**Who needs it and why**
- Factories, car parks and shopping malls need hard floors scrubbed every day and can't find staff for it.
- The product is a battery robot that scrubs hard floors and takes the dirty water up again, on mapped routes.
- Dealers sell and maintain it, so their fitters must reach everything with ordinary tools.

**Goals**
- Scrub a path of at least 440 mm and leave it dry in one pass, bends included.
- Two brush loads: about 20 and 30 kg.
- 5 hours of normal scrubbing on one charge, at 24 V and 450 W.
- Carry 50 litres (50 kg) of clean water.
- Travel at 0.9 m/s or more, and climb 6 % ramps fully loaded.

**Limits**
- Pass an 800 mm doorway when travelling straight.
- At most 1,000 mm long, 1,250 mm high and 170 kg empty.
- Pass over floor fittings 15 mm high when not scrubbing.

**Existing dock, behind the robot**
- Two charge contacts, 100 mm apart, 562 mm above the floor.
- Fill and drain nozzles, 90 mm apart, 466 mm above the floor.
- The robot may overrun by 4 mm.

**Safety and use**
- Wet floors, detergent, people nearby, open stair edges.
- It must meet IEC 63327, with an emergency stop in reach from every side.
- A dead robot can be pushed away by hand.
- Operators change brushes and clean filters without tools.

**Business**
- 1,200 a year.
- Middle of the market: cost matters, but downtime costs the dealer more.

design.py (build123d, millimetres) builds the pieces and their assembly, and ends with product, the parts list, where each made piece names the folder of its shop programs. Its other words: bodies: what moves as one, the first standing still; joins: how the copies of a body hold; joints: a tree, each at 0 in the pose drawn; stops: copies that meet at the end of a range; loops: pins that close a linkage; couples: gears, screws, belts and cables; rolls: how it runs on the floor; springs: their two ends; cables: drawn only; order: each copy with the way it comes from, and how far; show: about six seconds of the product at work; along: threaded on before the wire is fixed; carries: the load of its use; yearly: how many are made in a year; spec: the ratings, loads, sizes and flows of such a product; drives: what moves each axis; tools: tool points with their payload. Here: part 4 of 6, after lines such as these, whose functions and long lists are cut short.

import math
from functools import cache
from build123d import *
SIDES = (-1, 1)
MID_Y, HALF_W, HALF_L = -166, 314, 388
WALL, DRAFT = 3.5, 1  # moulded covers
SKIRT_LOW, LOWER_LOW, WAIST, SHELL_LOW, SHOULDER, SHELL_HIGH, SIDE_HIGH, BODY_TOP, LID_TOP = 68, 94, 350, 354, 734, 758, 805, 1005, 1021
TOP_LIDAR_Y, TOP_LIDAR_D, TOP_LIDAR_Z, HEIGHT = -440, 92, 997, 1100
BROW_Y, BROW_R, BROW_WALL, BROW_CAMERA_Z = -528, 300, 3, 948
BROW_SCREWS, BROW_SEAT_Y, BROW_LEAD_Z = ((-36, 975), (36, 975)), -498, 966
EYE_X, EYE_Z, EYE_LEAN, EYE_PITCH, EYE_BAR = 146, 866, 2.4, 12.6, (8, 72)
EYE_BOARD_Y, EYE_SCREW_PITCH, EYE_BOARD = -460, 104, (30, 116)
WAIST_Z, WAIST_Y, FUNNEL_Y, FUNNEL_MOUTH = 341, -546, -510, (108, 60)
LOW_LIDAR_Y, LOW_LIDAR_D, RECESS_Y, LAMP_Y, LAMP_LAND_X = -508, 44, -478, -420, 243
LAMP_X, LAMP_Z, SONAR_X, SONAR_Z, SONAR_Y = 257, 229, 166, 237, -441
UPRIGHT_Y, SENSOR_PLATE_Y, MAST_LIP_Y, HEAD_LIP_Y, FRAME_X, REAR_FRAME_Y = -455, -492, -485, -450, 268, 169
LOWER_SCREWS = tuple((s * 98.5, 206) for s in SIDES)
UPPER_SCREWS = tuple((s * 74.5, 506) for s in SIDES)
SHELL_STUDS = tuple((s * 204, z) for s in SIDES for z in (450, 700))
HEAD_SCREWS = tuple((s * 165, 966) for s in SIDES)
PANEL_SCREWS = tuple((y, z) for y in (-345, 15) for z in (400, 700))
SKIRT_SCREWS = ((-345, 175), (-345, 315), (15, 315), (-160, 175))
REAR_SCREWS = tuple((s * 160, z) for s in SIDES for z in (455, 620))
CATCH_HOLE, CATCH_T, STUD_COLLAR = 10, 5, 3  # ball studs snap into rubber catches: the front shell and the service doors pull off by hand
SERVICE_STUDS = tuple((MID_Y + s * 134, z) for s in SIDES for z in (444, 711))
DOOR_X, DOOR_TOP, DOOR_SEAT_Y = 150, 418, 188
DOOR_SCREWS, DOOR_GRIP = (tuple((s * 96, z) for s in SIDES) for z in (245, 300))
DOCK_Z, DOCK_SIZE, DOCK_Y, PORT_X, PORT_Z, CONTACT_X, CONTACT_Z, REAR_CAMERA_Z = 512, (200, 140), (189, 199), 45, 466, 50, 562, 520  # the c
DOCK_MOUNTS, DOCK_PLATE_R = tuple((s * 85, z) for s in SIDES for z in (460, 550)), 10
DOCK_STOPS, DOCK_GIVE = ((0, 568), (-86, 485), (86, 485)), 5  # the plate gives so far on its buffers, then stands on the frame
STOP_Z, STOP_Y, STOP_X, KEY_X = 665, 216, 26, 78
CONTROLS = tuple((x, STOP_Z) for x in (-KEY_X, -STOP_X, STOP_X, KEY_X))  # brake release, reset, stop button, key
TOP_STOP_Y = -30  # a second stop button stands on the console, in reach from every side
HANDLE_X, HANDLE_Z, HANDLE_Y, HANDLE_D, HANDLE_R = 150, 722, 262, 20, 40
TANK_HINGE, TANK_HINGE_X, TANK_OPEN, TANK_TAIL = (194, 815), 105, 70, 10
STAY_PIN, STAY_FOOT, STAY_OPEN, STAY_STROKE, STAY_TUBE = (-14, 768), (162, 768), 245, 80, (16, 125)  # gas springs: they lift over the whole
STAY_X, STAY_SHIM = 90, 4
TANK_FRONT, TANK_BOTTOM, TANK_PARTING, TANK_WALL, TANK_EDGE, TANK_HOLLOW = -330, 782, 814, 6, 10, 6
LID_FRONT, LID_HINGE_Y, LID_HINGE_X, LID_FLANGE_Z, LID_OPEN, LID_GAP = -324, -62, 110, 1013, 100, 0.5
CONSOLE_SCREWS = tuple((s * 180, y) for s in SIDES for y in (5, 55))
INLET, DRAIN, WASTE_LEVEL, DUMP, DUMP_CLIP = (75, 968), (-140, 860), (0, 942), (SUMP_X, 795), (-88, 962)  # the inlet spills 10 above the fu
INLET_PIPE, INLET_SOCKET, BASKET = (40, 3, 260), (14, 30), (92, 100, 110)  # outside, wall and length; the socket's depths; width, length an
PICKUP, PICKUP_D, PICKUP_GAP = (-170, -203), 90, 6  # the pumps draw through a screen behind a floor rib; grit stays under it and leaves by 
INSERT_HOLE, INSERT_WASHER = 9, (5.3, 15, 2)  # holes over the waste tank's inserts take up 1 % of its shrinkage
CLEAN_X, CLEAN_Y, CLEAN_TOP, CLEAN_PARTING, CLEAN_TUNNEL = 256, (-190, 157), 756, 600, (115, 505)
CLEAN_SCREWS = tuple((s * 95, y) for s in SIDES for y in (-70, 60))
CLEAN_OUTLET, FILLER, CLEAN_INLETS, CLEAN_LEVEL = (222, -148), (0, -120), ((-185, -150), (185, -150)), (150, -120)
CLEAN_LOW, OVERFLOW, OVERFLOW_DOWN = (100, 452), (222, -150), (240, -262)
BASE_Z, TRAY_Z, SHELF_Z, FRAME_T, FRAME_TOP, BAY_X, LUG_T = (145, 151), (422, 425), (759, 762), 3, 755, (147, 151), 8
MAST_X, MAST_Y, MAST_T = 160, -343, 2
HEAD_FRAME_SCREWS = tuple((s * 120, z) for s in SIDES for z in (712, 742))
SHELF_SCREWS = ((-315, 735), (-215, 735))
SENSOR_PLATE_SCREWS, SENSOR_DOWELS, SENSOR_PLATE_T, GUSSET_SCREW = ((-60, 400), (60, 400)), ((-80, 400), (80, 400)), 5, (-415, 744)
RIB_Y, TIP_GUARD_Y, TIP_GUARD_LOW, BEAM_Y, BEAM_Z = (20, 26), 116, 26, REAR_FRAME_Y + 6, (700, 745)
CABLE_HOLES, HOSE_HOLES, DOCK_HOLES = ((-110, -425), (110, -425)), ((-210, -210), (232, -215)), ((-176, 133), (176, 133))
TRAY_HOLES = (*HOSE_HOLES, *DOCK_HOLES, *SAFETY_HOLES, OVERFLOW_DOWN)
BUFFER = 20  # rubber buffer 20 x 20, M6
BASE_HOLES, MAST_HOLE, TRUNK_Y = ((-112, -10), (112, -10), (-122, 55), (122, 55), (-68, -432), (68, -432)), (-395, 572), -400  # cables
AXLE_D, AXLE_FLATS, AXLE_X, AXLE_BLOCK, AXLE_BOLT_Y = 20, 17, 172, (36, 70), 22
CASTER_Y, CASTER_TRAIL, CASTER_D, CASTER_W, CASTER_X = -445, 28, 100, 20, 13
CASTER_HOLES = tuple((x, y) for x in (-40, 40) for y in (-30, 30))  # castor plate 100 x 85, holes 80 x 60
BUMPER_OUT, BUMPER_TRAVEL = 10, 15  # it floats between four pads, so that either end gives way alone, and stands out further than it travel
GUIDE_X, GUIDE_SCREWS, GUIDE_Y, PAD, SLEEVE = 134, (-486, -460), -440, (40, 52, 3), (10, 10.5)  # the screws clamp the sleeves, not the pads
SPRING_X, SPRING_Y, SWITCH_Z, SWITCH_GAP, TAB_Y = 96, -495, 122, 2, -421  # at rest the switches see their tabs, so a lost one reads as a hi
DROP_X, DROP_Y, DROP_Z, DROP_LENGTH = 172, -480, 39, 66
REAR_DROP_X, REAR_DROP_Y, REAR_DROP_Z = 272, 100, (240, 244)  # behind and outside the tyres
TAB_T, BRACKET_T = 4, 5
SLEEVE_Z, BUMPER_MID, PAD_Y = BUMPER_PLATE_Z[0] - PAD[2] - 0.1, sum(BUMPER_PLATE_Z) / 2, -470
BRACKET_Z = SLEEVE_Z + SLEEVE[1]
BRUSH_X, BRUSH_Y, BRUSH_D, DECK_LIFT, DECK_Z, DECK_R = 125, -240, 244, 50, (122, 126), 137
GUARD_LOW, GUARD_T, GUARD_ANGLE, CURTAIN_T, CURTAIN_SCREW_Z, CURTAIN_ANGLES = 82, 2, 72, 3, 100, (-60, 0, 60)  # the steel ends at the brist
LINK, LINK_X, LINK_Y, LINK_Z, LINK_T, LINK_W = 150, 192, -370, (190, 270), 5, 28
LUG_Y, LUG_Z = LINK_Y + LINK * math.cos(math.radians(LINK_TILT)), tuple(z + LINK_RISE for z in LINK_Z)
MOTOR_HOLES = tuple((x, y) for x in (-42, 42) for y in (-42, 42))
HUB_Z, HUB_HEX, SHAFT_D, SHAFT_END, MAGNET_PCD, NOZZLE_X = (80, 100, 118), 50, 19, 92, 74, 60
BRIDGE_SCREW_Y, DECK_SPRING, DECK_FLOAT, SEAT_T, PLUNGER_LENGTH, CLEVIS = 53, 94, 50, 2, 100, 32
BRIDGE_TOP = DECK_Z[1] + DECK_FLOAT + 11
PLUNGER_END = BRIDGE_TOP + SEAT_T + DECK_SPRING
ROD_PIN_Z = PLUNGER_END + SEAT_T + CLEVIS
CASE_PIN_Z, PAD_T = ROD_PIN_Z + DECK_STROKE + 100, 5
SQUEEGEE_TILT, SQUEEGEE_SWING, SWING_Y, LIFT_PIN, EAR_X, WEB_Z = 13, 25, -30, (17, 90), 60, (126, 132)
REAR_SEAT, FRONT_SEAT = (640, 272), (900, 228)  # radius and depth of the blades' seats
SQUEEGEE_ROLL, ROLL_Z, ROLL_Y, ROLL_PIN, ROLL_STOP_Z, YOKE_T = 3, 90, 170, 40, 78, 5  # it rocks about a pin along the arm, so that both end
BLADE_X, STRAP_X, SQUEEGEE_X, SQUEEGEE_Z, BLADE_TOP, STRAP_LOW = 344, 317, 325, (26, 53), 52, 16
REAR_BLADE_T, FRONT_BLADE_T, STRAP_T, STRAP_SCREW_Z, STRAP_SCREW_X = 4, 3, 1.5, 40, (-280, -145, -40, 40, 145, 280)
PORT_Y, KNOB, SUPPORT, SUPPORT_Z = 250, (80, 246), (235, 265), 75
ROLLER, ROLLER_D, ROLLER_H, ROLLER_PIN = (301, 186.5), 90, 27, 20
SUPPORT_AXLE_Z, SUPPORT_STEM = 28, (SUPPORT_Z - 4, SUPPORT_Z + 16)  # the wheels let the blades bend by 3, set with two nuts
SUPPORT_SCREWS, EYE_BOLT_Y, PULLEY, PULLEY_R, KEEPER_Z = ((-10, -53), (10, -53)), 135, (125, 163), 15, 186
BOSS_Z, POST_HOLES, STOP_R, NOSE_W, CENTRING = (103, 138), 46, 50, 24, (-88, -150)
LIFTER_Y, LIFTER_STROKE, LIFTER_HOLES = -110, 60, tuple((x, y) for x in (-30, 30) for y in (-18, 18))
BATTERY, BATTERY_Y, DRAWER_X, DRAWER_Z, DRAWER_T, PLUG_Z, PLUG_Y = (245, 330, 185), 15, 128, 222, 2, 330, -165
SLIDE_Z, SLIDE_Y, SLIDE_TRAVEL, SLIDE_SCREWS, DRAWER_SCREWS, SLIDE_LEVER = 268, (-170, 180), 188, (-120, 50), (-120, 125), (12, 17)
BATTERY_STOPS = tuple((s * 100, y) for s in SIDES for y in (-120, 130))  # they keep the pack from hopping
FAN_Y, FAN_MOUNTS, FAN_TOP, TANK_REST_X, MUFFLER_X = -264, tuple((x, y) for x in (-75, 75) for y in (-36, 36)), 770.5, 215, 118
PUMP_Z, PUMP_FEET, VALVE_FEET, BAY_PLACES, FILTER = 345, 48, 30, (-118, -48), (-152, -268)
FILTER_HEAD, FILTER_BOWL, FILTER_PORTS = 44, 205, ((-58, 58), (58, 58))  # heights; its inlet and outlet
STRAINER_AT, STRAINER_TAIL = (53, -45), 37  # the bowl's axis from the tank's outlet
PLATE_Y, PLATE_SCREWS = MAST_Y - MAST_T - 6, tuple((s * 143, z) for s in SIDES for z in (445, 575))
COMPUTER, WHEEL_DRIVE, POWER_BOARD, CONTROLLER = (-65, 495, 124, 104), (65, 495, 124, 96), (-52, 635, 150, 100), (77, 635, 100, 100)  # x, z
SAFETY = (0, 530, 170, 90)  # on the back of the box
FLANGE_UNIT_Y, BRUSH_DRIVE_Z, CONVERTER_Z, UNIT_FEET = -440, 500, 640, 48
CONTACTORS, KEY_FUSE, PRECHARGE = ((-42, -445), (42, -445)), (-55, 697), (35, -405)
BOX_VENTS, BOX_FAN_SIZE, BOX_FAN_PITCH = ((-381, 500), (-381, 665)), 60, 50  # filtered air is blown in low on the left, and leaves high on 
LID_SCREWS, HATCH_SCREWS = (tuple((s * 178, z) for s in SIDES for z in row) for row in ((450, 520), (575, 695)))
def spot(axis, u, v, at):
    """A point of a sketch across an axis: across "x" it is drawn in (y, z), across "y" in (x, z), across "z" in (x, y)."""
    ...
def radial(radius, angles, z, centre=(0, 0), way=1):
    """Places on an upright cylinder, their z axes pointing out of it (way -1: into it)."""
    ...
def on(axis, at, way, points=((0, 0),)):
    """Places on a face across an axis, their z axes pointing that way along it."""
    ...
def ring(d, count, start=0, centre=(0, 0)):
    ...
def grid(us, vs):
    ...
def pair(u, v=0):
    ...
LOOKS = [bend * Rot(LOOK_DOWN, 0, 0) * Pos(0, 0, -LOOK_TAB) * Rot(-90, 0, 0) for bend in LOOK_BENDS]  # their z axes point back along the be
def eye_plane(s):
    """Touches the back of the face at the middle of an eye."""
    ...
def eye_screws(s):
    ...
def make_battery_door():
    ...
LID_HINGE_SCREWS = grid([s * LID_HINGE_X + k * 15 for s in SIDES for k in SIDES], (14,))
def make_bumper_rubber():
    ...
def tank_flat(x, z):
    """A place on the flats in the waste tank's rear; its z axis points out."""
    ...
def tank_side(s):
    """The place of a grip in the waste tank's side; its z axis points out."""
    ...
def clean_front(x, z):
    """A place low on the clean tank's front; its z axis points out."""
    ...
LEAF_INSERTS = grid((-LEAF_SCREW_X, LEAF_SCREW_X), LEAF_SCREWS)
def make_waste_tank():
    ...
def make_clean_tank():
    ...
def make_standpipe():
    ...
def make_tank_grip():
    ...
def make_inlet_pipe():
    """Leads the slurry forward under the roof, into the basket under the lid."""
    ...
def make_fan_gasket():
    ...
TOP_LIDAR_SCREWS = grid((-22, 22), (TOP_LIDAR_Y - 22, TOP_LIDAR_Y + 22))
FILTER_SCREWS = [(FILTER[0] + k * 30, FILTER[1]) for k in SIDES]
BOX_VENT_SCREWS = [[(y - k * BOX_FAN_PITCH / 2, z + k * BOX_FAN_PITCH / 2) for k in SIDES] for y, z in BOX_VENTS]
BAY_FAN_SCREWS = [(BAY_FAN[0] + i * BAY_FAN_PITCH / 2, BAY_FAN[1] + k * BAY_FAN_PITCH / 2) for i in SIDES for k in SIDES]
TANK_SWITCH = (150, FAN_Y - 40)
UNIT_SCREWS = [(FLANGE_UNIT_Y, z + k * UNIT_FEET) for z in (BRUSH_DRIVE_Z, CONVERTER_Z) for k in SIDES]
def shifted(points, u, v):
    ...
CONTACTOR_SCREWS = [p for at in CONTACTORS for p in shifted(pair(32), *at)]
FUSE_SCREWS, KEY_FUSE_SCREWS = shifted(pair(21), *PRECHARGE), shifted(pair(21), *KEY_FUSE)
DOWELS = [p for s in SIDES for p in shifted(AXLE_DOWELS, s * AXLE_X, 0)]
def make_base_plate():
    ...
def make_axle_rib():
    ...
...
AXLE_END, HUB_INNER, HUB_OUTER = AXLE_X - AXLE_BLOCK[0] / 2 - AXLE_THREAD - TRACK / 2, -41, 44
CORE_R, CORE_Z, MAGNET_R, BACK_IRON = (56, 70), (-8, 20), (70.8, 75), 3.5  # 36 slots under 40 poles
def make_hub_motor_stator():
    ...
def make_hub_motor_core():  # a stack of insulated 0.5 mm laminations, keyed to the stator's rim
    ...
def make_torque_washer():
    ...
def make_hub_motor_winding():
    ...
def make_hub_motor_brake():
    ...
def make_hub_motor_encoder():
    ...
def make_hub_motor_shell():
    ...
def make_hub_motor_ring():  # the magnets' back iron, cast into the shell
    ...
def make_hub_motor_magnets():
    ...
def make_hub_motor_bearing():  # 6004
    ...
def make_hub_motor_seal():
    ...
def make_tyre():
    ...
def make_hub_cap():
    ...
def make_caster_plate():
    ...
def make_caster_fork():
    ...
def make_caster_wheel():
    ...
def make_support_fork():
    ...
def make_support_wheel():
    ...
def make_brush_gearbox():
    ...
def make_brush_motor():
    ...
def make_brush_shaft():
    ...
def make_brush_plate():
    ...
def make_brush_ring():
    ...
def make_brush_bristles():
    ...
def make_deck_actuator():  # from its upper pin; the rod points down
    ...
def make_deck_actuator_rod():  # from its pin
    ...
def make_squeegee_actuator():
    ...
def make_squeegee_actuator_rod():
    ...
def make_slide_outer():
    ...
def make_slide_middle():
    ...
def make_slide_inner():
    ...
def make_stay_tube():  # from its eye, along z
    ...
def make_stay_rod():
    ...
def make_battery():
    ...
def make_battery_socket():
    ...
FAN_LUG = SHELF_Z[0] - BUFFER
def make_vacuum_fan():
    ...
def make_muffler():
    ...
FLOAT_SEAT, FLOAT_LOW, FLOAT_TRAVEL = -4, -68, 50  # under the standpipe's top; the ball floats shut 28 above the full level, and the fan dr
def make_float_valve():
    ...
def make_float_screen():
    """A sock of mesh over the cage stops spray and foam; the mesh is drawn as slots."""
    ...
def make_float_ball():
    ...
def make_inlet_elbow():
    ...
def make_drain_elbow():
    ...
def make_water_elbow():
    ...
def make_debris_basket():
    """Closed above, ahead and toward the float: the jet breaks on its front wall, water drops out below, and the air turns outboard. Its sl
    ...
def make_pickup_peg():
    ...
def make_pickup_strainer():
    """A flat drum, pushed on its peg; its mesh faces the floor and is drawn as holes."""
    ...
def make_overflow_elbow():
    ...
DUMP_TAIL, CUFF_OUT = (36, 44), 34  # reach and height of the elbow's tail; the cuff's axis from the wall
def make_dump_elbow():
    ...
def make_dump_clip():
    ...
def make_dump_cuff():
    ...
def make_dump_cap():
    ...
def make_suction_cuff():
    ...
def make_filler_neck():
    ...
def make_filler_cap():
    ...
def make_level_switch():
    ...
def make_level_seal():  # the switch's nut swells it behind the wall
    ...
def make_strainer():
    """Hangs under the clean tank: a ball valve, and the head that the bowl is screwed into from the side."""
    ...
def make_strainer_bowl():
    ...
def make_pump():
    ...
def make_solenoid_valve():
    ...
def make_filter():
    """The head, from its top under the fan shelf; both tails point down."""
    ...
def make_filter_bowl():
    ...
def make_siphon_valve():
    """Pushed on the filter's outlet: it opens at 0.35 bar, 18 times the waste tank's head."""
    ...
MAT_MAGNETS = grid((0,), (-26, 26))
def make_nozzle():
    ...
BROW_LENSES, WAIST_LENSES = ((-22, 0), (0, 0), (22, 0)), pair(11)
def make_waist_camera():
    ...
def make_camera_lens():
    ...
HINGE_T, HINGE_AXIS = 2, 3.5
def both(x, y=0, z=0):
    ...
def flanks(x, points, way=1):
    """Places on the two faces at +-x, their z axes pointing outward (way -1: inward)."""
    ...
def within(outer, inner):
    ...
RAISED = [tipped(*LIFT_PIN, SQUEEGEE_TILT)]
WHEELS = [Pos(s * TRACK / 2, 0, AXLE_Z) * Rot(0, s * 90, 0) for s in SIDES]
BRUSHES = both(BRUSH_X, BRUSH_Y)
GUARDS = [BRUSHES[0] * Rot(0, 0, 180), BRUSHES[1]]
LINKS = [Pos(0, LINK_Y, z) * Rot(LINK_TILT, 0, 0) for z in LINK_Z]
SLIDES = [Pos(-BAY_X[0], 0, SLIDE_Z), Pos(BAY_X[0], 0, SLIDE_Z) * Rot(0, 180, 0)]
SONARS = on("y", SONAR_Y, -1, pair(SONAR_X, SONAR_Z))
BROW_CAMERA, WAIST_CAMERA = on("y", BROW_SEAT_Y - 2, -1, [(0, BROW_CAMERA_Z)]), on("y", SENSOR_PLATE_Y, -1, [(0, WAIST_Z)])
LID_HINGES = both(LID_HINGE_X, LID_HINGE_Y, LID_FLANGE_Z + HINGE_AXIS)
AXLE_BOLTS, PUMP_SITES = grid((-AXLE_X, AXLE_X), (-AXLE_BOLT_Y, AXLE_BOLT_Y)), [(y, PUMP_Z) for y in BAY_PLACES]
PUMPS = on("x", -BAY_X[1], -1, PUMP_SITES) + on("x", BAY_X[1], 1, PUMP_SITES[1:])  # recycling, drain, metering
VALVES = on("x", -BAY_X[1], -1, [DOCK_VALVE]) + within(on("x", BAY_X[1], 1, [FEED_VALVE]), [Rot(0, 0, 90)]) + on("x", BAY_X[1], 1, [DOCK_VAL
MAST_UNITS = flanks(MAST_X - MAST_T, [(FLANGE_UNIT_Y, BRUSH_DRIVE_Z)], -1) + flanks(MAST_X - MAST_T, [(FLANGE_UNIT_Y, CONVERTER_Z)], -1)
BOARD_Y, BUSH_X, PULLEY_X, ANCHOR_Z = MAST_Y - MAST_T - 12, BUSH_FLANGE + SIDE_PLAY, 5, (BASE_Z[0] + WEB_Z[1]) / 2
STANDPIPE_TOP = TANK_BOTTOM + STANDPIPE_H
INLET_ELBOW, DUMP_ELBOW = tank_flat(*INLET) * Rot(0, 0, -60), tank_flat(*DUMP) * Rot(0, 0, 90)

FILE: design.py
PIPE_END, DUMP_CUFF = tank_flat(*INLET) * Pos(0, 0, -INLET_SOCKET[0] - INLET_PIPE[2]), tank_flat(*DUMP_CLIP) * Pos(0, 0, CUFF_OUT) * Rot(-90, 0, 0)
REAR_CAMERA, SAFETY_UNIT = on("y", DOCK_Y[1], 1, [(0, REAR_CAMERA_Z)]), on("y", MAST_Y, 1, [SAFETY[:2]])
GUIDES, SPRINGS, FRONT_DROPS, REAR_DROPS = grid((-GUIDE_X, GUIDE_X), GUIDE_SCREWS), pair(SPRING_X, BUMPER_MID), pair(DROP_X, DROP_Y), pair(REAR_DROP_X, REAR_DROP_Y)
CLEVIS_PINS = [(BRUSH_Y, CASE_PIN_Z), (BRUSH_Y, ROD_PIN_Z)]
SWUNG = [Pos(0, SWING_Y, 0) * Rot(0, 0, s * SQUEEGEE_SWING) * Pos(s * (NOSE_W / 2 + BUFFER), -STOP_R, 0) for s in SIDES]  # the faces that the swing stops stand on
STAY_WAY = spot("x", *STAY_FOOT, 0) - spot("x", *STAY_PIN, 0)
STAYS = [Location(Plane(spot("x", *STAY_PIN, s * STAY_X), x_dir=(1, 0, 0), z_dir=STAY_WAY)) for s in SIDES]
LEVELS = [Pos(*CLEAN_LEVEL, CLEAN_TOP), clean_front(*CLEAN_LOW), tank_flat(*WASTE_LEVEL)]  # clean water full and low, waste full
BRIDGE_SCREWS, CONTACTS = grid((0,), (BRUSH_Y - BRIDGE_SCREW_Y, BRUSH_Y + BRIDGE_SCREW_Y)), pair(CONTACT_X, CONTACT_Z)
ROLL = RAISED[0] * Pos(0, ROLL_Y, ROLL_Z) * Rot(-90, 0, 0)  # z points back along the squeegee's roll pin
BOX_FAN, BOX_EXIT = (on("x", s * MAST_X, s, [vent])[0] for s, vent in zip(SIDES, BOX_VENTS))
GRILLES = [BOX_FAN * Pos(0, 0, 25), BOX_EXIT]
MATS = [GRILLES[0] * Pos(0, 0, 3), GRILLES[1] * Pos(0, 0, 3) * Rot(0, 0, 180)]  # grips to the front
FILTER_TOP, STRAINER = Pos(*FILTER, SHELF_Z[0]), Pos(*CLEAN_OUTLET, TRAY_Z[1])
FILTER_IN, FILTER_OUT = (FILTER_TOP * Pos(*port, -FILTER_HEAD - 10) for port in FILTER_PORTS)

AT = {
    # chassis
    "Side frame": [Pos(-FRAME_X, 0, 0), Pos(FRAME_X - FRAME_T, 0, 0)],
    "Bay wall": [Pos(-BAY_X[1], 0, 0), Pos(BAY_X[0], 0, 0)],
    "Hinge lug": [Pos(-TANK_HINGE_X, 0, 0), Pos(TANK_HINGE_X - LUG_T, 0, 0)],
    "Link post": both(LINK_X - LUG_T / 2, LINK_Y),
    "Tip guard": [Pos(0, TIP_GUARD_Y, 0) * Rot(0, 0, turn) for turn in (180, 0)],
    "Stop lug": [place * Pos(s * LUG_T / 2, 0, 0) for s, place in zip(SIDES, SWUNG)],
    "Stay lug": [Pos(-LEAF_X, *STAY_PIN), Pos(LEAF_X - LUG_T, *STAY_PIN)],
    "Sensor lug": [Pos(s * (FRAME_X - FRAME_T / 2), 0, sum(REAR_DROP_Z) / 2) * Rot(0, 90 - s * 90, 0) for s in SIDES],
    "Head gusset": [Pos(MAST_T - MAST_X, 0, 0), Pos(MAST_X - 2 * MAST_T, 0, 0)],
    "Shelf screw": flanks(FRAME_X, SHELF_SCREWS),
    # weld nuts
    "Side frame nut": flanks(FRAME_X - FRAME_T, PANEL_SCREWS + SKIRT_SCREWS, -1),
    "Tray nut": on("y", SENSOR_PLATE_Y + SENSOR_PLATE_T + 3, 1, SENSOR_PLATE_SCREWS) + on("z", TRAY_Z[0], -1, CONTACTOR_SCREWS + FUSE_SCREWS),
    "Mast nut": on("y", MAST_Y - MAST_T, -1, HEAD_FRAME_SCREWS) + on("y", MAST_Y, 1, PLATE_SCREWS),
    "Mast side nut": on("y", MAST_LIP_Y + MAST_T, 1, LID_SCREWS + HATCH_SCREWS) + flanks(MAST_X, UNIT_SCREWS) + [place for s, screws in zip(SIDES, BOX_VENT_SCREWS) for place in on("x", s * (MAST_X - MAST_T), -s, screws)],
    "Rear frame nut": on("y", REAR_FRAME_Y - 3, -1, REAR_SCREWS),
    "Dock nut": on("y", REAR_FRAME_Y - 3, -1, DOCK_MOUNTS),
    "Upright nut": on("y", UPRIGHT_Y + 3, 1, LOWER_SCREWS),
    "Socket nut": on("y", PLUG_Y - 3, -1, pair(42, PLUG_Z)),
    "Shelf nut": flanks(FRAME_X - FRAME_T - 3, SHELF_SCREWS, -1),
    "Buffer nut": on("z", SHELF_Z[1], 1, shifted(FAN_MOUNTS, 0, FAN_Y)) + on("z", SHELF_Z[0], -1, pair(TANK_REST_X, FAN_Y)),
    "Drawer nut": on("y", DOOR_SEAT_Y - DRAWER_T, -1, DOOR_SCREWS),
    "Gusset nut": flanks(MAST_X - 2 * MAST_T, [GUSSET_SCREW], -1),
    # running gear
    "Hub motor winding": within(WHEELS, on("z", CORE_Z[1], 1) + on("z", CORE_Z[0], -1)),
    "Hub motor bearing": within(WHEELS, on("z", 24, 1) + on("z", -24, -1)),
    "Hub motor seal": within(WHEELS, on("z", HUB_INNER, 1)),
    "Axle block": both(AXLE_X),
    "Axle dowel": on("z", BASE_Z[0] - 7, 1, DOWELS),
    "Axle cap": both(AXLE_X, 0, AXLE_BLOCK_LOW),
    "Axle bolt": on("z", AXLE_BLOCK_LOW - LUG_T, -1, AXLE_BOLTS),
    "Axle nut": on("z", BASE_Z[1], 1, AXLE_BOLTS),
    "Torque washer": within(WHEELS, on("z", HUB_INNER - 2, -1)),
    "Hub nut": flanks(AXLE_X - AXLE_BLOCK[0] / 2, [(0, AXLE_Z)], -1),
    "Caster wheel": flanks(CASTER_X, [(CASTER_Y + CASTER_TRAIL, CASTER_D / 2)]),
    "Caster screw": on("z", BASE_Z[0] - 4, -1, shifted(CASTER_HOLES, 0, CASTER_Y)),
    "Caster nut": on("z", BASE_Z[1], 1, shifted(CASTER_HOLES, 0, CASTER_Y)),
    # bumper
    "Bumper pad": both(GUIDE_X, 0, BRACKET_Z - PAD[2]) + both(GUIDE_X, 0, SLEEVE_Z),
    "Bumper sleeve": on("z", SLEEVE_Z, 1, GUIDES),
    "Bumper washer": on("z", SLEEVE_Z, -1, GUIDES),
    "Bumper guide": on("z", SLEEVE_Z - 1.6, -1, GUIDES),
    "Bumper spring": on("y", SPRING_Y, 1, SPRINGS),
    "Spring pilot": on("y", GUIDE_Y + BRACKET_T, 1, SPRINGS),
    "Bumper switch": on("y", TAB_Y - SWITCH_GAP, -1, pair(GUIDE_X, SWITCH_Z)),
    "Drop sensor": within(LOOKS, [Pos(0, 0, -20)]) + on("z", DROP_Z, 1, FRONT_DROPS) + on("z", REAR_DROP_Z[0] - 20, 1, REAR_DROPS),  # looking ahead, under the nose, behind the wheels
    "Sensor nut": on("y", GUIDE_Y + BRACKET_T, 1, pair(GUIDE_X, SWITCH_Z)) + on("y", GUIDE_Y, -1, pair(GUIDE_X, SWITCH_Z))
    + on("z", BRACKET_Z + BRACKET_T, 1, FRONT_DROPS) + on("z", BRACKET_Z, -1, FRONT_DROPS) + on("z", REAR_DROP_Z[1], 1, REAR_DROPS) + on("z", REAR_DROP_Z[0], -1, REAR_DROPS),
    "Sensor tab nut": within(LOOKS, on("z", SENSOR_PLATE_T / 2, 1) + on("z", -SENSOR_PLATE_T / 2, -1)),
    # brush deck
    "Deck lug": both(LINK_X - LUG_T / 2, LUG_Y),
    "Curtain screw": within(GUARDS, radial(DECK_R + GUARD_T, CURTAIN_ANGLES, CURTAIN_SCREW_Z)),
    "Curtain washer": within(GUARDS, radial(DECK_R - CURTAIN_T, CURTAIN_ANGLES, CURTAIN_SCREW_Z, way=-1)),
    "Curtain nut": within(GUARDS, radial(DECK_R - CURTAIN_T - 1, CURTAIN_ANGLES, CURTAIN_SCREW_Z, way=-1)),
    "Gearbox screw": within(BRUSHES, on("z", DECK_Z[1] + 8, 1, MOTOR_HOLES)),
    "Gearbox nut": within(BRUSHES, on("z", DECK_Z[0], -1, MOTOR_HOLES)),
    "Hub washer": within(BRUSHES, on("z", SHAFT_END - 0.5, -1)),
    "Hub screw": within(BRUSHES, on("z", SHAFT_END - 2, -1)),
    "Brush magnet": within(BRUSHES, on("z", HUB_Z[1], 1, ring(MAGNET_PCD, 3, 30))),
    "Magnet screw": within(BRUSHES, on("z", HUB_Z[1] + 0.2, -1, ring(MAGNET_PCD, 3, 30))),
    "Nozzle": both(NOZZLE_X, BRUSH_Y, DECK_Z[1]),
    "Nozzle nut": on("z", DECK_Z[0], -1, pair(NOZZLE_X, BRUSH_Y)),
    "Bridge screw": on("z", DECK_Z[1] + 3, 1, BRIDGE_SCREWS),
    "Bridge nut": on("z", DECK_Z[0], -1, BRIDGE_SCREWS),
    "Link bush": within(LINKS, flanks(LINK_X + BUSH_X, [(0, 0), (LINK, 0)], -1)),
    "Link pin": flanks(LINK_X, grid((LINK_Y,), LINK_Z)),
    "Deck pin": flanks(LINK_X, grid((LUG_Y,), LUG_Z)),
    "Clevis": on("z", CASE_PIN_Z + CLEVIS, -1, [(0, BRUSH_Y)]) + on("z", PLUNGER_END + SEAT_T, 1, [(0, BRUSH_Y)]),
    "Clevis pin": on("x", -8, 1, CLEVIS_PINS),
    "Clevis nut": on("x", -8, -1, CLEVIS_PINS),
    # squeegee
    "Post screw": on("z", POST_FLANGE, -1, ring(POST_HOLES, 4, 45, (0, SWING_Y))),
    "Swing bush": on("z", BOSS_Z[0], -1, [(0, SWING_Y)]) + on("z", BOSS_Z[1], 1, [(0, SWING_Y)]),
    "Swing boss": [Pos(0, SWING_Y, 0), ROLL * Pos(0, 0, 3 + BOSS_Z[1]) * Rot(180, 0, 0)],
    "Roll bush": within([ROLL], on("z", 3, -1) + on("z", 3 + BOSS_Z[1] - BOSS_Z[0], 1)),
    "Swing stop": [place * on("x", 0, -s, [(0, sum(WEB_Z) / 2)])[0] for s, place in zip(SIDES, SWUNG)],
    "Pulley pin": on("x", PULLEY_X, -1, [PULLEY, (PULLEY[0], KEEPER_Z)]),  # the upper one keeps the slack rope in the groove
    "Spring anchor": on("z", BASE_Z[0], -1, [(0, CENTRING[1])]) + on("z", WEB_Z[1], 1, [(0, CENTRING[0])]),
    "Lift bush": flanks(EAR_X + BUSH_X, [LIFT_PIN], -1),
    "Lift pin": flanks(EAR_X, [LIFT_PIN]),
    "Lifter screw": on("z", BASE_Z[1] + 4, 1, shifted(LIFTER_HOLES, 0, LIFTER_Y)),
    "Star knob": within(RAISED, on("z", SQUEEGEE_Z[1] + YOKE_T, 1, pair(*KNOB))),
    "Strap screw": within(RAISED, strap_screws(REAR_SEAT, REAR_SEAT[0] + REAR_BLADE_T + STRAP_T, 1) + strap_screws(FRONT_SEAT, FRONT_SEAT[0] - FRONT_BLADE_T - STRAP_T, -1)),
    "End roller": within(RAISED, both(*ROLLER, SQUEEGEE_Z[1])),
    "Support bracket": within(RAISED, both(*SUPPORT)),
    "Support screw": within(RAISED, on("z", SQUEEGEE_Z[1] + 3, 1, support_screws())),
    "Support nut": within(RAISED, both(*SUPPORT, SUPPORT_Z + 3)),
    "Setting nut": within(RAISED, both(*SUPPORT, SUPPORT_STEM[0])),
    "Support wheel": within(RAISED, [Pos(s * SUPPORT[0], SUPPORT[1], SUPPORT_AXLE_Z) * Rot(0, 90, 0) for s in SIDES]),
    # battery
    "Slide screw": flanks(BAY_X[1], grid(SLIDE_SCREWS, (SLIDE_Z,))),
    "Drawer screw": flanks(DRAWER_X - DRAWER_T, grid(DRAWER_SCREWS, (SLIDE_Z,)), -1),
    "Socket screw": on("y", PLUG_Y + 4, 1, pair(42, PLUG_Z)),
    "Door screw": on("y", DOOR_SEAT_Y + WALL, 1, DOOR_SCREWS),
    "Grip screw": on("y", DOOR_SEAT_Y - DRAWER_T, -1, DOOR_GRIP),
    "Battery stop": on("z", TRAY_Z[0], 1, BATTERY_STOPS),
    "Battery pad": on("y", DOOR_SEAT_Y - DRAWER_T, 1, pair(40, 275)),
    "Dock buffer": on("y", REAR_FRAME_Y, 1, DOCK_MOUNTS),
    "Dock washer": on("y", DOCK_Y[1], 1, DOCK_MOUNTS),
    "Dock stop": on("y", DOCK_Y[0], -1, DOCK_STOPS),
    "Dock screw": on("y", DOCK_Y[1] + 1.6, 1, DOCK_MOUNTS),
    "Dock contact": on("y", DOCK_Y[1], 1, CONTACTS),
    "Contact nut": on("y", DOCK_Y[0], -1, CONTACTS),
    "Ring terminal": within(on("y", DOCK_Y[0] - 4, -1, CONTACTS), [Rot(0, 0, 180)]),
    "Terminal nut": on("y", DOCK_Y[0] - 5, -1, CONTACTS),
    "Water port": on("y", DOCK_Y[1], 1, pair(PORT_X, PORT_Z)),
    "Port nut": on("y", DOCK_Y[0], -1, pair(PORT_X, PORT_Z)),
    # water and air
    "Pump screw": within(PUMPS, on("z", 3, 1, grid((0,), (-PUMP_FEET, PUMP_FEET)))),
    "Valve screw": within(VALVES, on("z", 3, 1, grid((0,), (-VALVE_FEET, VALVE_FEET)))),
    "Filter screw": on("z", SHELF_Z[1], 1, FILTER_SCREWS),
    "Clean tank insert": on("z", TRAY_Z[1], -1, CLEAN_SCREWS),
    "Clean tank screw": on("z", TRAY_Z[0], -1, CLEAN_SCREWS),
    "Water elbow": on("z", CLEAN_TOP, 1, CLEAN_INLETS),
    "Level switch": LEVELS,
    "Level seal": LEVELS,
    "Fan buffer": on("z", SHELF_Z[0], -1, shifted(FAN_MOUNTS, 0, FAN_Y)),
    "Fan screw": on("z", FAN_LUG - 4, -1, shifted(FAN_MOUNTS, 0, FAN_Y)),
    "Tank switch nut": on("z", SHELF_Z[1], 1, [TANK_SWITCH]) + on("z", SHELF_Z[0], -1, [TANK_SWITCH]),
    "Tank rest": both(TANK_REST_X, FAN_Y, SHELF_Z[1]),
    "Tank grip": [tank_side(s) for s in SIDES],
    "Waste tank insert": on("z", TANK_BOTTOM, -1, LEAF_INSERTS) + on("z", BODY_TOP, 1, CONSOLE_SCREWS),
    "Leaf washer": on("z", TANK_BOTTOM - 4, -1, LEAF_INSERTS),
    "Leaf screw": on("z", TANK_BOTTOM - 4 - INSERT_WASHER[2], -1, LEAF_INSERTS),
    "Tank bush": flanks(TANK_HINGE_X + BUSH_X, [TANK_HINGE], -1),
    "Tank pin": flanks(TANK_HINGE_X, [TANK_HINGE]),
    "Tank stop": flanks(TANK_HINGE_X, [TANK_STOP]),
    "Stay pin": flanks(LEAF_X - LUG_T - STAY_SHIM, [STAY_PIN], -1),
    "Stay shim": flanks(LEAF_X - LUG_T, [STAY_PIN], -1) + flanks(TANK_HINGE_X - LUG_T, [STAY_FOOT], -1),
    "Stay foot pin": flanks(TANK_HINGE_X - LUG_T - STAY_SHIM, [STAY_FOOT], -1),
    "Console washer": on("z", BODY_TOP + WALL, 1, CONSOLE_SCREWS),
    "Console screw": on("z", BODY_TOP + WALL + INSERT_WASHER[2], 1, CONSOLE_SCREWS),
    "Lid hinge leaf": within(LID_HINGES, [Rot(0, 0, 180)]),
    "Lid hinge screw": [Pos(x, LID_HINGE_Y + way * y, LID_FLANGE_Z + HINGE_T) for way in SIDES for x, y in LID_HINGE_SCREWS],
    # electronics and sensors
    "Base grommet": on("z", BASE_Z[1], 1, BASE_HOLES),
    "Tray grommet": on("z", TRAY_Z[1], 1, CABLE_HOLES),
    "Hose grommet": on("z", TRAY_Z[1], 1, TRAY_HOLES),
    "Mast grommet": flanks(MAST_X, [MAST_HOLE]),
    "Plate screw": on("y", PLATE_Y, -1, PLATE_SCREWS),
    "Unit screw": on("y", PLATE_Y - 3, -1, unit_screws(COMPUTER) + unit_screws(WHEEL_DRIVE)),
    "Standoff": on("y", MAST_Y - MAST_T, -1, board_screws(POWER_BOARD) + board_screws(CONTROLLER)),
    "Board screw": on("y", BOARD_Y - 1.6, -1, board_screws(POWER_BOARD) + board_screws(CONTROLLER)),
    "Mast unit screw": within(MAST_UNITS, on("z", 2, 1, grid((0,), (-UNIT_FEET, UNIT_FEET)))),
    "Safety screw": on("y", MAST_Y + 3, 1, SAFETY_SCREWS),
    "Contactor": on("z", TRAY_Z[1], 1, CONTACTORS),
    "Contactor screw": on("z", TRAY_Z[1] + 4, 1, CONTACTOR_SCREWS),
    "Fuse screw": on("z", TRAY_Z[1] + 4, 1, FUSE_SCREWS),
    "Key fuse screw": on("y", PLATE_Y - 4, -1, KEY_FUSE_SCREWS),
    "Terminal boot": on("z", TRAY_Z[1] + 52, 1, [p for at in CONTACTORS for p in shifted(pair(12), *at)]),
    "Box fan screw": on("x", -MAST_X - 28, -1, BOX_VENT_SCREWS[0]),
    "Cooling fan screw": on("x", FRAME_X - FRAME_T + 25, 1, BAY_FAN_SCREWS),
    "Exit grille screw": on("x", MAST_X + 3, 1, BOX_VENT_SCREWS[1]),
    "Box grille": GRILLES,
    "Air mat": MATS,
    "Mat magnet": within(MATS, on("z", 0, 1, MAT_MAGNETS)),
    "Hatch screw": on("y", MAST_LIP_Y - 3, -1, HATCH_SCREWS),
    "Sensor dowel": on("y", SENSOR_PLATE_Y - 1, 1, SENSOR_DOWELS),
    "Stop button": on("y", STOP_Y, 1, [(STOP_X, STOP_Z)]) + on("z", LID_FLANGE_Z, 1, [(0, TOP_STOP_Y)]),
    "Box screw": on("y", MAST_LIP_Y - 1.5, -1, LID_SCREWS),
    "Sensor plate screw": on("y", SENSOR_PLATE_Y, -1, SENSOR_PLATE_SCREWS),
    "Waist camera screw": on("y", SENSOR_PLATE_Y + SENSOR_PLATE_T, 1, pair(14, WAIST_Z)),
    "Brow camera screw": on("y", BROW_SEAT_Y, 1, pair(25, BROW_CAMERA_Z)),
    "Brow lens": within(BROW_CAMERA, on("z", 20, 1, BROW_LENSES)),
    "Waist lens": within(WAIST_CAMERA, on("z", 21, 1, WAIST_LENSES)),
    "Rear lens": within(REAR_CAMERA, on("z", 21, 1, WAIST_LENSES)),
    "Rear camera screw": on("y", DOCK_Y[0], -1, pair(14, REAR_CAMERA_Z)),
    "Top lidar screw": on("z", TOP_LIDAR_Z - 2, -1, TOP_LIDAR_SCREWS),
    "Low lidar screw": on("z", LOW_LIDAR_Z + 3, 1, pair(15, LOW_LIDAR_Y)),
    "Sonar ring": within(SONARS, both(11.2)),
    "Headlamp": on("y", LAMP_Y, -1, pair(LAMP_X, LAMP_Z)),
    "Lamp nut": on("y", LAMP_Y + WALL, 1, pair(LAMP_X, LAMP_Z)),
    "Switch nut": on("y", STOP_Y - WALL, -1, CONTROLS),
    "Eye lens": [Location(eye_plane(s)) for s in SIDES],
    "Eye board": on("y", EYE_BOARD_Y + 1.6, -1, pair(EYE_X, EYE_Z)),
    "Eye screw": on("y", EYE_BOARD_Y + 1.6, 1, eye_screws(-1) + eye_screws(1)),
    # covers
    "Lower cover screw": on("y", UPRIGHT_Y - WALL, -1, LOWER_SCREWS),
    "Tongue screw": on("y", SENSOR_PLATE_Y - WALL, -1, UPPER_SCREWS),
    "Shell catch": on("y", MAST_LIP_Y, -1, SHELL_STUDS),
    "Shell stud": on("y", MAST_LIP_Y + MAST_T - CATCH_T - STUD_COLLAR, 1, SHELL_STUDS),
    "Service door": [Pos(0, 2 * MID_Y, 0) * Rot(0, 0, 180), Pos()],
    "Door catch": flanks(FRAME_X, SERVICE_STUDS),
    "Door stud": flanks(FRAME_X - FRAME_T + CATCH_T + STUD_COLLAR, SERVICE_STUDS, -1),
    "Head screw": on("y", HEAD_LIP_Y + 2, 1, HEAD_SCREWS),
    "Brow screw": on("y", BROW_SEAT_Y + WALL, 1, BROW_SCREWS),
    "Head frame screw": on("y", MAST_Y + 2, 1, HEAD_FRAME_SCREWS) + flanks(MAST_X, [GUSSET_SCREW]),
    "Panel screw": flanks(FRAME_X + WALL, PANEL_SCREWS + SKIRT_SCREWS),
    "Rear cover screw": on("y", REAR_FRAME_Y + WALL, 1, REAR_SCREWS),
    "Handle screw": on("y", REAR_FRAME_Y - 3, -1, pair(HANDLE_X, HANDLE_Z)),
}

if __name__ == "__main__":
    pivot_bush, pivot_pin = bush(8, 10, 7.5, 15, 1), shoulder_screw(8, 10)
    m4x8, m5x10, m5x12 = button_screw(4, 8), button_screw(5, 10), button_screw(5, 12)
    m4_nut, m6_nut, m8_nut = nut(4, 7, 3.2, 1.8), nut(6, 10, 5.2, 1.8), nut(8, 13, 6.8, 2.4)
    assembly = Compound(children=[
        Pos() * make_base_plate(),  # Base plate-1
        *[at * make_side_frame() for at in AT["Side frame"]],  # Side frame
        Pos() * make_vent_plate(),  # Vent plate-1
        *[at * make_sensor_lug() for at in AT["Sensor lug"]],  # Sensor lug
        *[at * make_bay_wall() for at in AT["Bay wall"]],  # Bay wall
        Pos() * make_axle_rib(),  # Axle rib-1
        *[at * make_tip_guard() for at in AT["Tip guard"]],  # Tip guard
        *[at * make_stop_lug() for at in AT["Stop lug"]],  # Stop lug
        Pos() * make_plug_bridge(),  # Plug bridge-1
        Pos() * make_tank_tray(),  # Tank tray-1
        Pos(0, BRUSH_Y, 0) * make_actuator_pad(),  # Actuator pad-1
        Pos() * make_electronics_mast(),  # Electronics mast-1
        Pos() * make_rear_frame(),  # Rear frame-1
        Pos() * make_rear_beam(),  # Rear beam-1
        *[at * make_hinge_lug() for at in AT["Hinge lug"]],  # Hinge lug
        *[at * make_link_post() for at in AT["Link post"]],  # Link post
        Pos(PULLEY_X + LUG_T / 2, PULLEY[0], 0) * make_pulley_lug(),  # Pulley lug-1
        Pos() * make_front_upright(),  # Front upright-1
        Pos() * make_left_bumper_bracket(),  # Left bumper bracket-1
        Pos() * make_right_bumper_bracket(),  # Right bumper bracket-1
        Pos() * make_fan_shelf(),  # Fan shelf-1
        *[at * make_stay_lug() for at in AT["Stay lug"]],  # Stay lug
        *[at * m5x12 for at in AT["Shelf screw"]],  # Shelf screw
        *[at * weld_nut(5) for at in AT["Side frame nut"]],  # Side frame nut
        *[at * weld_nut(5) for at in AT["Tray nut"]],  # Tray nut
        *[at * weld_nut(5) for at in AT["Mast nut"]],  # Mast nut
        *[at * weld_nut(4) for at in AT["Mast side nut"]],  # Mast side nut
        *[at * weld_nut(5) for at in AT["Rear frame nut"]],  # Rear frame nut
        *[at * weld_nut(6) for at in AT["Dock nut"]],  # Dock nut
        *[at * weld_nut(5) for at in AT["Upright nut"]],  # Upright nut
        *[at * weld_nut(5) for at in AT["Socket nut"]],  # Socket nut
        *[at * weld_nut(5) for at in AT["Shelf nut"]],  # Shelf nut
        *[at * weld_nut(6) for at in AT["Buffer nut"]],  # Buffer nut

        *[at * make_hub_motor_stator() for at in WHEELS],  # Hub motor stator

        *[at * make_hub_motor_core() for at in WHEELS],  # Hub motor core
        *[at * make_hub_motor_winding() for at in AT["Hub motor winding"]],  # Hub motor winding
        *[at * make_hub_motor_brake() for at in WHEELS],  # Hub motor brake
        *[at * make_hub_motor_encoder() for at in WHEELS],  # Hub motor encoder
        *[at * make_hub_motor_shell() for at in WHEELS],  # Hub motor shell
        *[at * make_hub_motor_ring() for at in WHEELS],  # Hub motor ring
        *[at * make_hub_motor_magnets() for at in WHEELS],  # Hub motor magnets
        *[at * make_hub_motor_bearing() for at in AT["Hub motor bearing"]],  # Hub motor bearing
        *[at * make_hub_motor_seal() for at in AT["Hub motor seal"]],  # Hub motor seal
        *[at * make_tyre() for at in WHEELS],  # Tyre
        *[at * make_hub_cap() for at in WHEELS],  # Hub cap
        *[at * make_axle_block() for at in AT["Axle block"]],  # Axle block
        *[at * make_axle_dowel() for at in AT["Axle dowel"]],  # Axle dowel
        *[at * make_axle_cap() for at in AT["Axle cap"]],  # Axle cap
        *[at * cap_screw(8, 80) for at in AT["Axle bolt"]],  # Axle bolt
        *[at * m8_nut for at in AT["Axle nut"]],  # Axle nut
        *[at * make_torque_washer() for at in AT["Torque washer"]],  # Torque washer
        *[at * nut(20, 30, 10) for at in AT["Hub nut"]],  # Hub nut
        Pos(0, CASTER_Y, 0) * make_caster_plate(),  # Caster plate-1
        Pos(0, CASTER_Y, 0) * make_caster_fork(),  # Caster fork-1
        *[at * make_caster_wheel() for at in AT["Caster wheel"]],  # Caster wheel
        *[at * cap_screw(8, 20) for at in AT["Caster screw"]],  # Caster screw
        *[at * m8_nut for at in AT["Caster nut"]],  # Caster nut

        Pos() * make_bumper_plate(),  # Bumper plate-1
        Pos(0, -BUMPER_OUT, 0) * make_bumper_rubber(),  # Bumper rubber-1
        *[at * make_bumper_pad() for at in AT["Bumper pad"]],  # Bumper pad
        *[at * washer(6.2, *SLEEVE) for at in AT["Bumper sleeve"]],  # Bumper sleeve
        *[at * washer(6.4, 18, 1.6) for at in AT["Bumper washer"]],  # Bumper washer
        *[at * button_screw(6, 20) for at in AT["Bumper guide"]],  # Bumper guide
        *[at * make_bumper_spring() for at in AT["Bumper spring"]],  # Bumper spring
        *[at * cap_screw(8, 16) for at in AT["Spring pilot"]],  # Spring pilot
        *[at * barrel_sensor(50) for at in AT["Bumper switch"]],  # Bumper switch
        *[at * barrel_sensor(DROP_LENGTH) for at in AT["Drop sensor"]],  # Drop sensor
        *[at * nut(12, 18, 6) for at in AT["Sensor nut"]],  # Sensor nut
        *[at * nut(12, 18, 6) for at in AT["Sensor tab nut"]],  # Sensor tab nut

        Pos(0, BRUSH_Y, 0) * make_deck_plate(),  # Deck plate-1
        *[at * make_splash_guard() for at in GUARDS],  # Splash guard
        *[at * make_splash_curtain() for at in GUARDS],  # Splash curtain
        *[at * button_screw(4, 12) for at in AT["Curtain screw"]],  # Curtain screw
        *[at * washer(4.3, 12, 1) for at in AT["Curtain washer"]],  # Curtain washer
        *[at * m4_nut for at in AT["Curtain nut"]],  # Curtain nut
        *[at * make_deck_lug() for at in AT["Deck lug"]],  # Deck lug
        *[at * make_brush_gearbox() for at in BRUSHES],  # Brush gearbox
        *[at * make_brush_motor() for at in BRUSHES],  # Brush motor
        *[at * make_brush_shaft() for at in BRUSHES],  # Brush shaft
        *[at * cap_screw(6, 20) for at in AT["Gearbox screw"]],  # Gearbox screw
        *[at * m6_nut for at in AT["Gearbox nut"]],  # Gearbox nut
        *[at * make_brush_hub() for at in BRUSHES],  # Brush hub
        *[at * washer(6.4, 30, 1.5) for at in AT["Hub washer"]],  # Hub washer
        *[at * cap_screw(6, 16) for at in AT["Hub screw"]],  # Hub screw
        *[at * make_brush_magnet() for at in AT["Brush magnet"]],  # Brush magnet
        *[at * sunk_screw(3, 12) for at in AT["Magnet screw"]],  # Magnet screw
        *[at * make_brush_plate() for at in BRUSHES],  # Brush plate
        *[at * make_brush_ring() for at in BRUSHES],  # Brush ring
        *[at * make_brush_bristles() for at in BRUSHES],  # Brush bristles
        *[at * make_nozzle() for at in AT["Nozzle"]],  # Nozzle
        *[at * nut(12, 18, 6) for at in AT["Nozzle nut"]],  # Nozzle nut
        Pos(0, BRUSH_Y, 0) * make_spring_bridge(),  # Spring bridge-1
        *[at * button_screw(6, 16) for at in AT["Bridge screw"]],  # Bridge screw
        *[at * m6_nut for at in AT["Bridge nut"]],  # Bridge nut
        Pos(0, BRUSH_Y, BRIDGE_TOP - 3) * Rot(180, 0, 0) * bush(10, 12, 10, 18, 1),  # Plunger bush-1
        Pos(0, BRUSH_Y, PLUNGER_END) * Rot(180, 0, 0) * shoulder_screw(10, PLUNGER_LENGTH),  # Deck plunger-1
        Pos(0, BRUSH_Y, BRIDGE_TOP) * spring_seat(12.2),  # Lower spring seat-1
        Pos(0, BRUSH_Y, BRIDGE_TOP + SEAT_T) * make_deck_spring(),  # Deck spring-1
        Pos(0, BRUSH_Y, PLUNGER_END + SEAT_T) * Rot(180, 0, 0) * spring_seat(8.4),  # Spring seat-1
        *[at * make_clevis() for at in AT["Clevis"]],  # Clevis
        *[at * shoulder_screw(8, 16) for at in AT["Clevis pin"]],  # Clevis pin
        *[at * m6_nut for at in AT["Clevis nut"]],  # Clevis nut
        Pos(0, BRUSH_Y, CASE_PIN_Z + CLEVIS + PAD_T) * cap_screw(8, 16),  # Clevis screw-1
        Pos(0, BRUSH_Y, CASE_PIN_Z) * make_deck_actuator(),  # Deck actuator-1
        Pos(0, BRUSH_Y, ROD_PIN_Z) * make_deck_actuator_rod(),  # Deck actuator rod-1
        *[at * make_lift_link() for at in LINKS],  # Lift link
        *[at * pivot_bush for at in AT["Link bush"]],  # Link bush
        *[at * pivot_pin for at in AT["Link pin"]],  # Link pin
        *[at * pivot_pin for at in AT["Deck pin"]],  # Deck pin

        Pos(0, SWING_Y, 0) * make_swing_post(),  # Swing post-1
        *[at * button_screw(6, 12) for at in AT["Post screw"]],  # Post screw
        Pos() * make_swing_bracket(),  # Swing bracket-1
        *[at * make_swing_boss() for at in AT["Swing boss"]],  # Swing boss
        *[at * bush(20, 23, 16.5, 30, 1.5) for at in AT["Swing bush"]],  # Swing bush
        Pos(0, SWING_Y, POST_END - 1.5) * washer(8.4, 30, 1.5),  # Swing washer-1
        Pos(0, SWING_Y, POST_END - 1.5) * Rot(180, 0, 0) * cap_screw(8, 16),  # Swing screw-1
        *[at * make_buffer() for at in AT["Swing stop"]],  # Swing stop
        *[at * make_spring_anchor() for at in AT["Spring anchor"]],  # Spring anchor
        Pos(0, CENTRING[1], ANCHOR_Z) * make_centring_spring(),  # Centring spring-1
        RAISED[0] * make_squeegee_arm(),  # Squeegee arm-1
        *[at * pivot_bush for at in AT["Lift bush"]],  # Lift bush
        *[at * pivot_pin for at in AT["Lift pin"]],  # Lift pin
        RAISED[0] * Pos(0, EYE_BOLT_Y, SQUEEGEE_Z[1] + 4) * make_eye_bolt(),  # Eye bolt-1
        RAISED[0] * Pos(0, EYE_BOLT_Y, SQUEEGEE_Z[1]) * Rot(180, 0, 0) * m6_nut,  # Eye bolt nut-1
        RAISED[0] * make_squeegee_yoke(),  # Squeegee yoke-1
        *[at * bush(20, 23, 16.5, 30, 1.5) for at in AT["Roll bush"]],  # Roll bush
        ROLL * shoulder_screw(20, ROLL_PIN),  # Roll pin-1
        ROLL * washer(20.2, 30, 1.2),  # Roll shim-1
        ROLL * Pos(0, 0, -4) * Rot(180, 0, 0) * nut(16, 24, 8),  # Roll nut-1
        RAISED[0] * make_squeegee_body(),  # Squeegee body-1
        RAISED[0] * make_rear_blade(),  # Rear blade-1
        RAISED[0] * make_front_blade(),  # Front blade-1
        RAISED[0] * make_rear_strap(),  # Rear strap-1
        RAISED[0] * make_front_strap(),  # Front strap-1
        *[at * m5x12 for at in AT["Strap screw"]],  # Strap screw
        *[at * make_star_knob() for at in AT["Star knob"]],  # Star knob
        RAISED[0] * Pos(0, PORT_Y, SQUEEGEE_Z[1]) * make_suction_spigot(),  # Suction spigot-1
        RAISED[0] * Pos(0, PORT_Y, SQUEEGEE_Z[1]) * make_suction_cuff(),  # Suction cuff-1
        *[at * make_end_roller() for at in AT["End roller"]],  # End roller
        *[at * shoulder_screw(8, ROLLER_PIN) for at in AT["End roller"]],  # Roller pin
        *[at * make_support_bracket() for at in AT["Support bracket"]],  # Support bracket
        *[at * button_screw(6, 12) for at in AT["Support screw"]],  # Support screw
        *[at * make_support_fork() for at in AT["Support bracket"]],  # Support fork
        *[at * make_support_wheel() for at in AT["Support wheel"]],  # Support wheel
        *[at * m8_nut for at in AT["Support nut"]],  # Support nut
        *[at * nut(8, 13, 4) for at in AT["Setting nut"]],  # Setting nut
        Pos(0, LIFTER_Y, 0) * make_squeegee_actuator(),  # Squeegee actuator-1
        Pos(0, LIFTER_Y, 0) * make_squeegee_actuator_rod(),  # Squeegee actuator rod-1
        *[at * m5x10 for at in AT["Lifter screw"]],  # Lifter screw
        Pos(PULLEY_X, *PULLEY) * Rot(0, -90, 0) * make_rope_pulley(),  # Rope pulley-1
        *[at * pivot_pin for at in AT["Pulley pin"]],  # Pulley pin

        *[at * make_slide_outer() for at in SLIDES],  # Slide outer rail
        *[at * make_slide_middle() for at in SLIDES],  # Slide middle rail
        *[at * make_slide_inner() for at in SLIDES],  # Slide inner rail
        *[at * m4x8 for at in AT["Slide screw"]],  # Slide screw
        Pos() * make_drawer(),  # Drawer-1
        *[at * weld_nut(5) for at in AT["Drawer nut"]],  # Drawer nut
        *[at * revolved((0, -6), (8.4, -6), (10, 0), (0, 0)) for at in AT["Battery pad"]],  # Battery pad
        *[at * m4x8 for at in AT["Drawer screw"]],  # Drawer screw
        Pos(0, BATTERY_Y, DRAWER_Z + DRAWER_T) * make_battery(),  # Battery-1
        Pos(0, PLUG_Y, PLUG_Z) * make_battery_socket(),  # Battery socket-1
        *[at * m5x12 for at in AT["Socket screw"]],  # Socket screw
        Pos() * make_battery_door(),  # Battery door-1
        *[at * m5x10 for at in AT["Door screw"]],  # Door screw
        Pos(0, DOOR_SEAT_Y + WALL, DOOR_GRIP[0][1]) * Rot(-90, 0, 0) * make_door_grip(),  # Door grip-1
        *[at * m5x12 for at in AT["Grip screw"]],  # Grip screw
        *[at * revolved((0, -12), (8, -12), (10, 0), (0, 0)) for at in AT["Battery stop"]],  # Battery stop
        Pos() * make_dock_plate(),  # Dock plate-1
        *[at * make_buffer() for at in AT["Dock buffer"]],  # Dock buffer
        *[at * make_dock_stop() for at in AT["Dock stop"]],  # Dock stop
        *[at * washer(6.4, 18, 1.6) for at in AT["Dock washer"]],  # Dock washer
        *[at * cap_screw(6, 18) for at in AT["Dock screw"]],  # Dock screw
        *[at * make_dock_contact() for at in AT["Dock contact"]],  # Dock contact
        *[at * nut(8, 13, 4) for at in AT["Contact nut"]],  # Contact nut
        *[at * make_ring_terminal() for at in AT["Ring terminal"]],  # Ring terminal
        *[at * m8_nut for at in AT["Terminal nut"]],  # Terminal nut
        *[at * make_water_port() for at in AT["Water port"]],  # Water port
        *[at * nut(16, 24, 8) for at in AT["Port nut"]],  # Port nut
        REAR_CAMERA[0] * make_waist_camera(),  # Rear camera-1
        *[at * make_camera_lens() for at in AT["Rear lens"]],  # Rear lens
        *[at * button_screw(3, 16) for at in AT["Rear camera screw"]],  # Rear camera screw

        Pos() * make_clean_tank(),  # Clean tank-1
        *[at * make_tank_insert() for at in AT["Clean tank insert"]],  # Clean tank insert
        *[at * m5x12 for at in AT["Clean tank screw"]],  # Clean tank screw
        Pos(*FILLER, CLEAN_TOP) * make_filler_neck(),  # Filler neck-1
        Pos(*FILLER, CLEAN_TOP) * make_filler_cap(),  # Filler cap-1
        *[at * make_water_elbow() for at in AT["Water elbow"]],  # Water elbow
        Pos(*OVERFLOW, CLEAN_TOP) * make_overflow_elbow(),  # Overflow elbow-1
        *[at * make_level_switch() for at in AT["Level switch"]],  # Level switch
        *[at * make_level_seal() for at in AT["Level seal"]],  # Level seal
        STRAINER * make_strainer(),  # Strainer-1
        STRAINER * Pos(14, *STRAINER_AT) * Rot(0, 90, 0) * make_strainer_bowl(),  # Strainer bowl-1
        *[at * make_pump() for at in PUMPS],  # Pump
        *[at * m4x8 for at in AT["Pump screw"]],  # Pump screw
        *[at * make_solenoid_valve() for at in VALVES],  # Solenoid valve
        *[at * m4x8 for at in AT["Valve screw"]],  # Valve screw
        FILTER_TOP * make_filter(),  # Recycling filter-1
        FILTER_TOP * Pos(0, 0, -FILTER_HEAD) * make_filter_bowl(),  # Filter bowl-1
        FILTER_OUT * make_siphon_valve(),  # Siphon valve-1
        *[at * m5x12 for at in AT["Filter screw"]],  # Filter screw
        Pos(0, FAN_Y, 0) * make_vacuum_fan(),  # Vacuum fan-1
        Pos(MUFFLER_X, FAN_Y, 0) * make_muffler(),  # Muffler-1
        *[at * make_buffer() for at in AT["Fan buffer"]],  # Fan buffer
        *[at * cap_screw(6, 10) for at in AT["Fan screw"]],  # Fan screw
        Pos(0, FAN_Y, FAN_TOP) * make_fan_gasket(),  # Fan gasket-1
        *[at * make_buffer() for at in AT["Tank rest"]],  # Tank rest
        Pos(*TANK_SWITCH, TANK_BOTTOM - 3) * Rot(180, 0, 0) * barrel_sensor(50),  # Tank switch-1
        *[at * nut(12, 18, 6) for at in AT["Tank switch nut"]],  # Tank switch nut

        Pos() * make_waste_tank(),  # Waste tank-1
        *[at * make_tank_insert() for at in AT["Waste tank insert"]],  # Waste tank insert
        Pos(0, FAN_Y, TANK_BOTTOM) * make_standpipe(),  # Standpipe-1
        Pos(0, FAN_Y, STANDPIPE_TOP) * make_float_valve(),  # Float cage-1
        Pos(0, FAN_Y + 60, STANDPIPE_TOP + FLOAT_LOW) * make_float_ball(),  # Float ball-1
        Pos(0, FAN_Y + 60, STANDPIPE_TOP) * make_float_screen(),  # Float screen-1
        Pos(*PICKUP, TANK_BOTTOM) * make_pickup_peg(),  # Pickup peg-1
        Pos(*PICKUP, TANK_BOTTOM) * make_pickup_strainer(),  # Pickup strainer-1
        INLET_ELBOW * make_inlet_elbow(),  # Inlet elbow-1
        PIPE_END * make_inlet_pipe(),  # Inlet pipe-1
        PIPE_END * make_debris_basket(),  # Debris basket-1
        DUMP_ELBOW * make_dump_elbow(),  # Dump elbow-1
        tank_flat(*DUMP_CLIP) * make_dump_clip(),  # Dump clip-1
        DUMP_CUFF * make_dump_cuff(),  # Dump cuff-1
        DUMP_CUFF * make_dump_cap(),  # Dump cap-1
        *[at * make_tank_grip() for at in AT["Tank grip"]],  # Tank grip
        tank_flat(*DRAIN) * make_drain_elbow(),  # Drain elbow-1
        Pos() * make_left_tank_leaf(),  # Left tank leaf-1
        Pos() * make_right_tank_leaf(),  # Right tank leaf-1
        *[at * washer(*INSERT_WASHER) for at in AT["Leaf washer"]],  # Leaf washer
        *[at * m5x12 for at in AT["Leaf screw"]],  # Leaf screw
        *[at * pivot_bush for at in AT["Tank bush"]],  # Tank bush
        *[at * pivot_pin for at in AT["Tank pin"]],  # Tank pin
        *[at * pivot_pin for at in AT["Tank stop"]],  # Tank stop
        *[at * make_stay_tube() for at in STAYS],  # Stay tube
        *[at * make_stay_rod() for at in STAYS],  # Stay rod
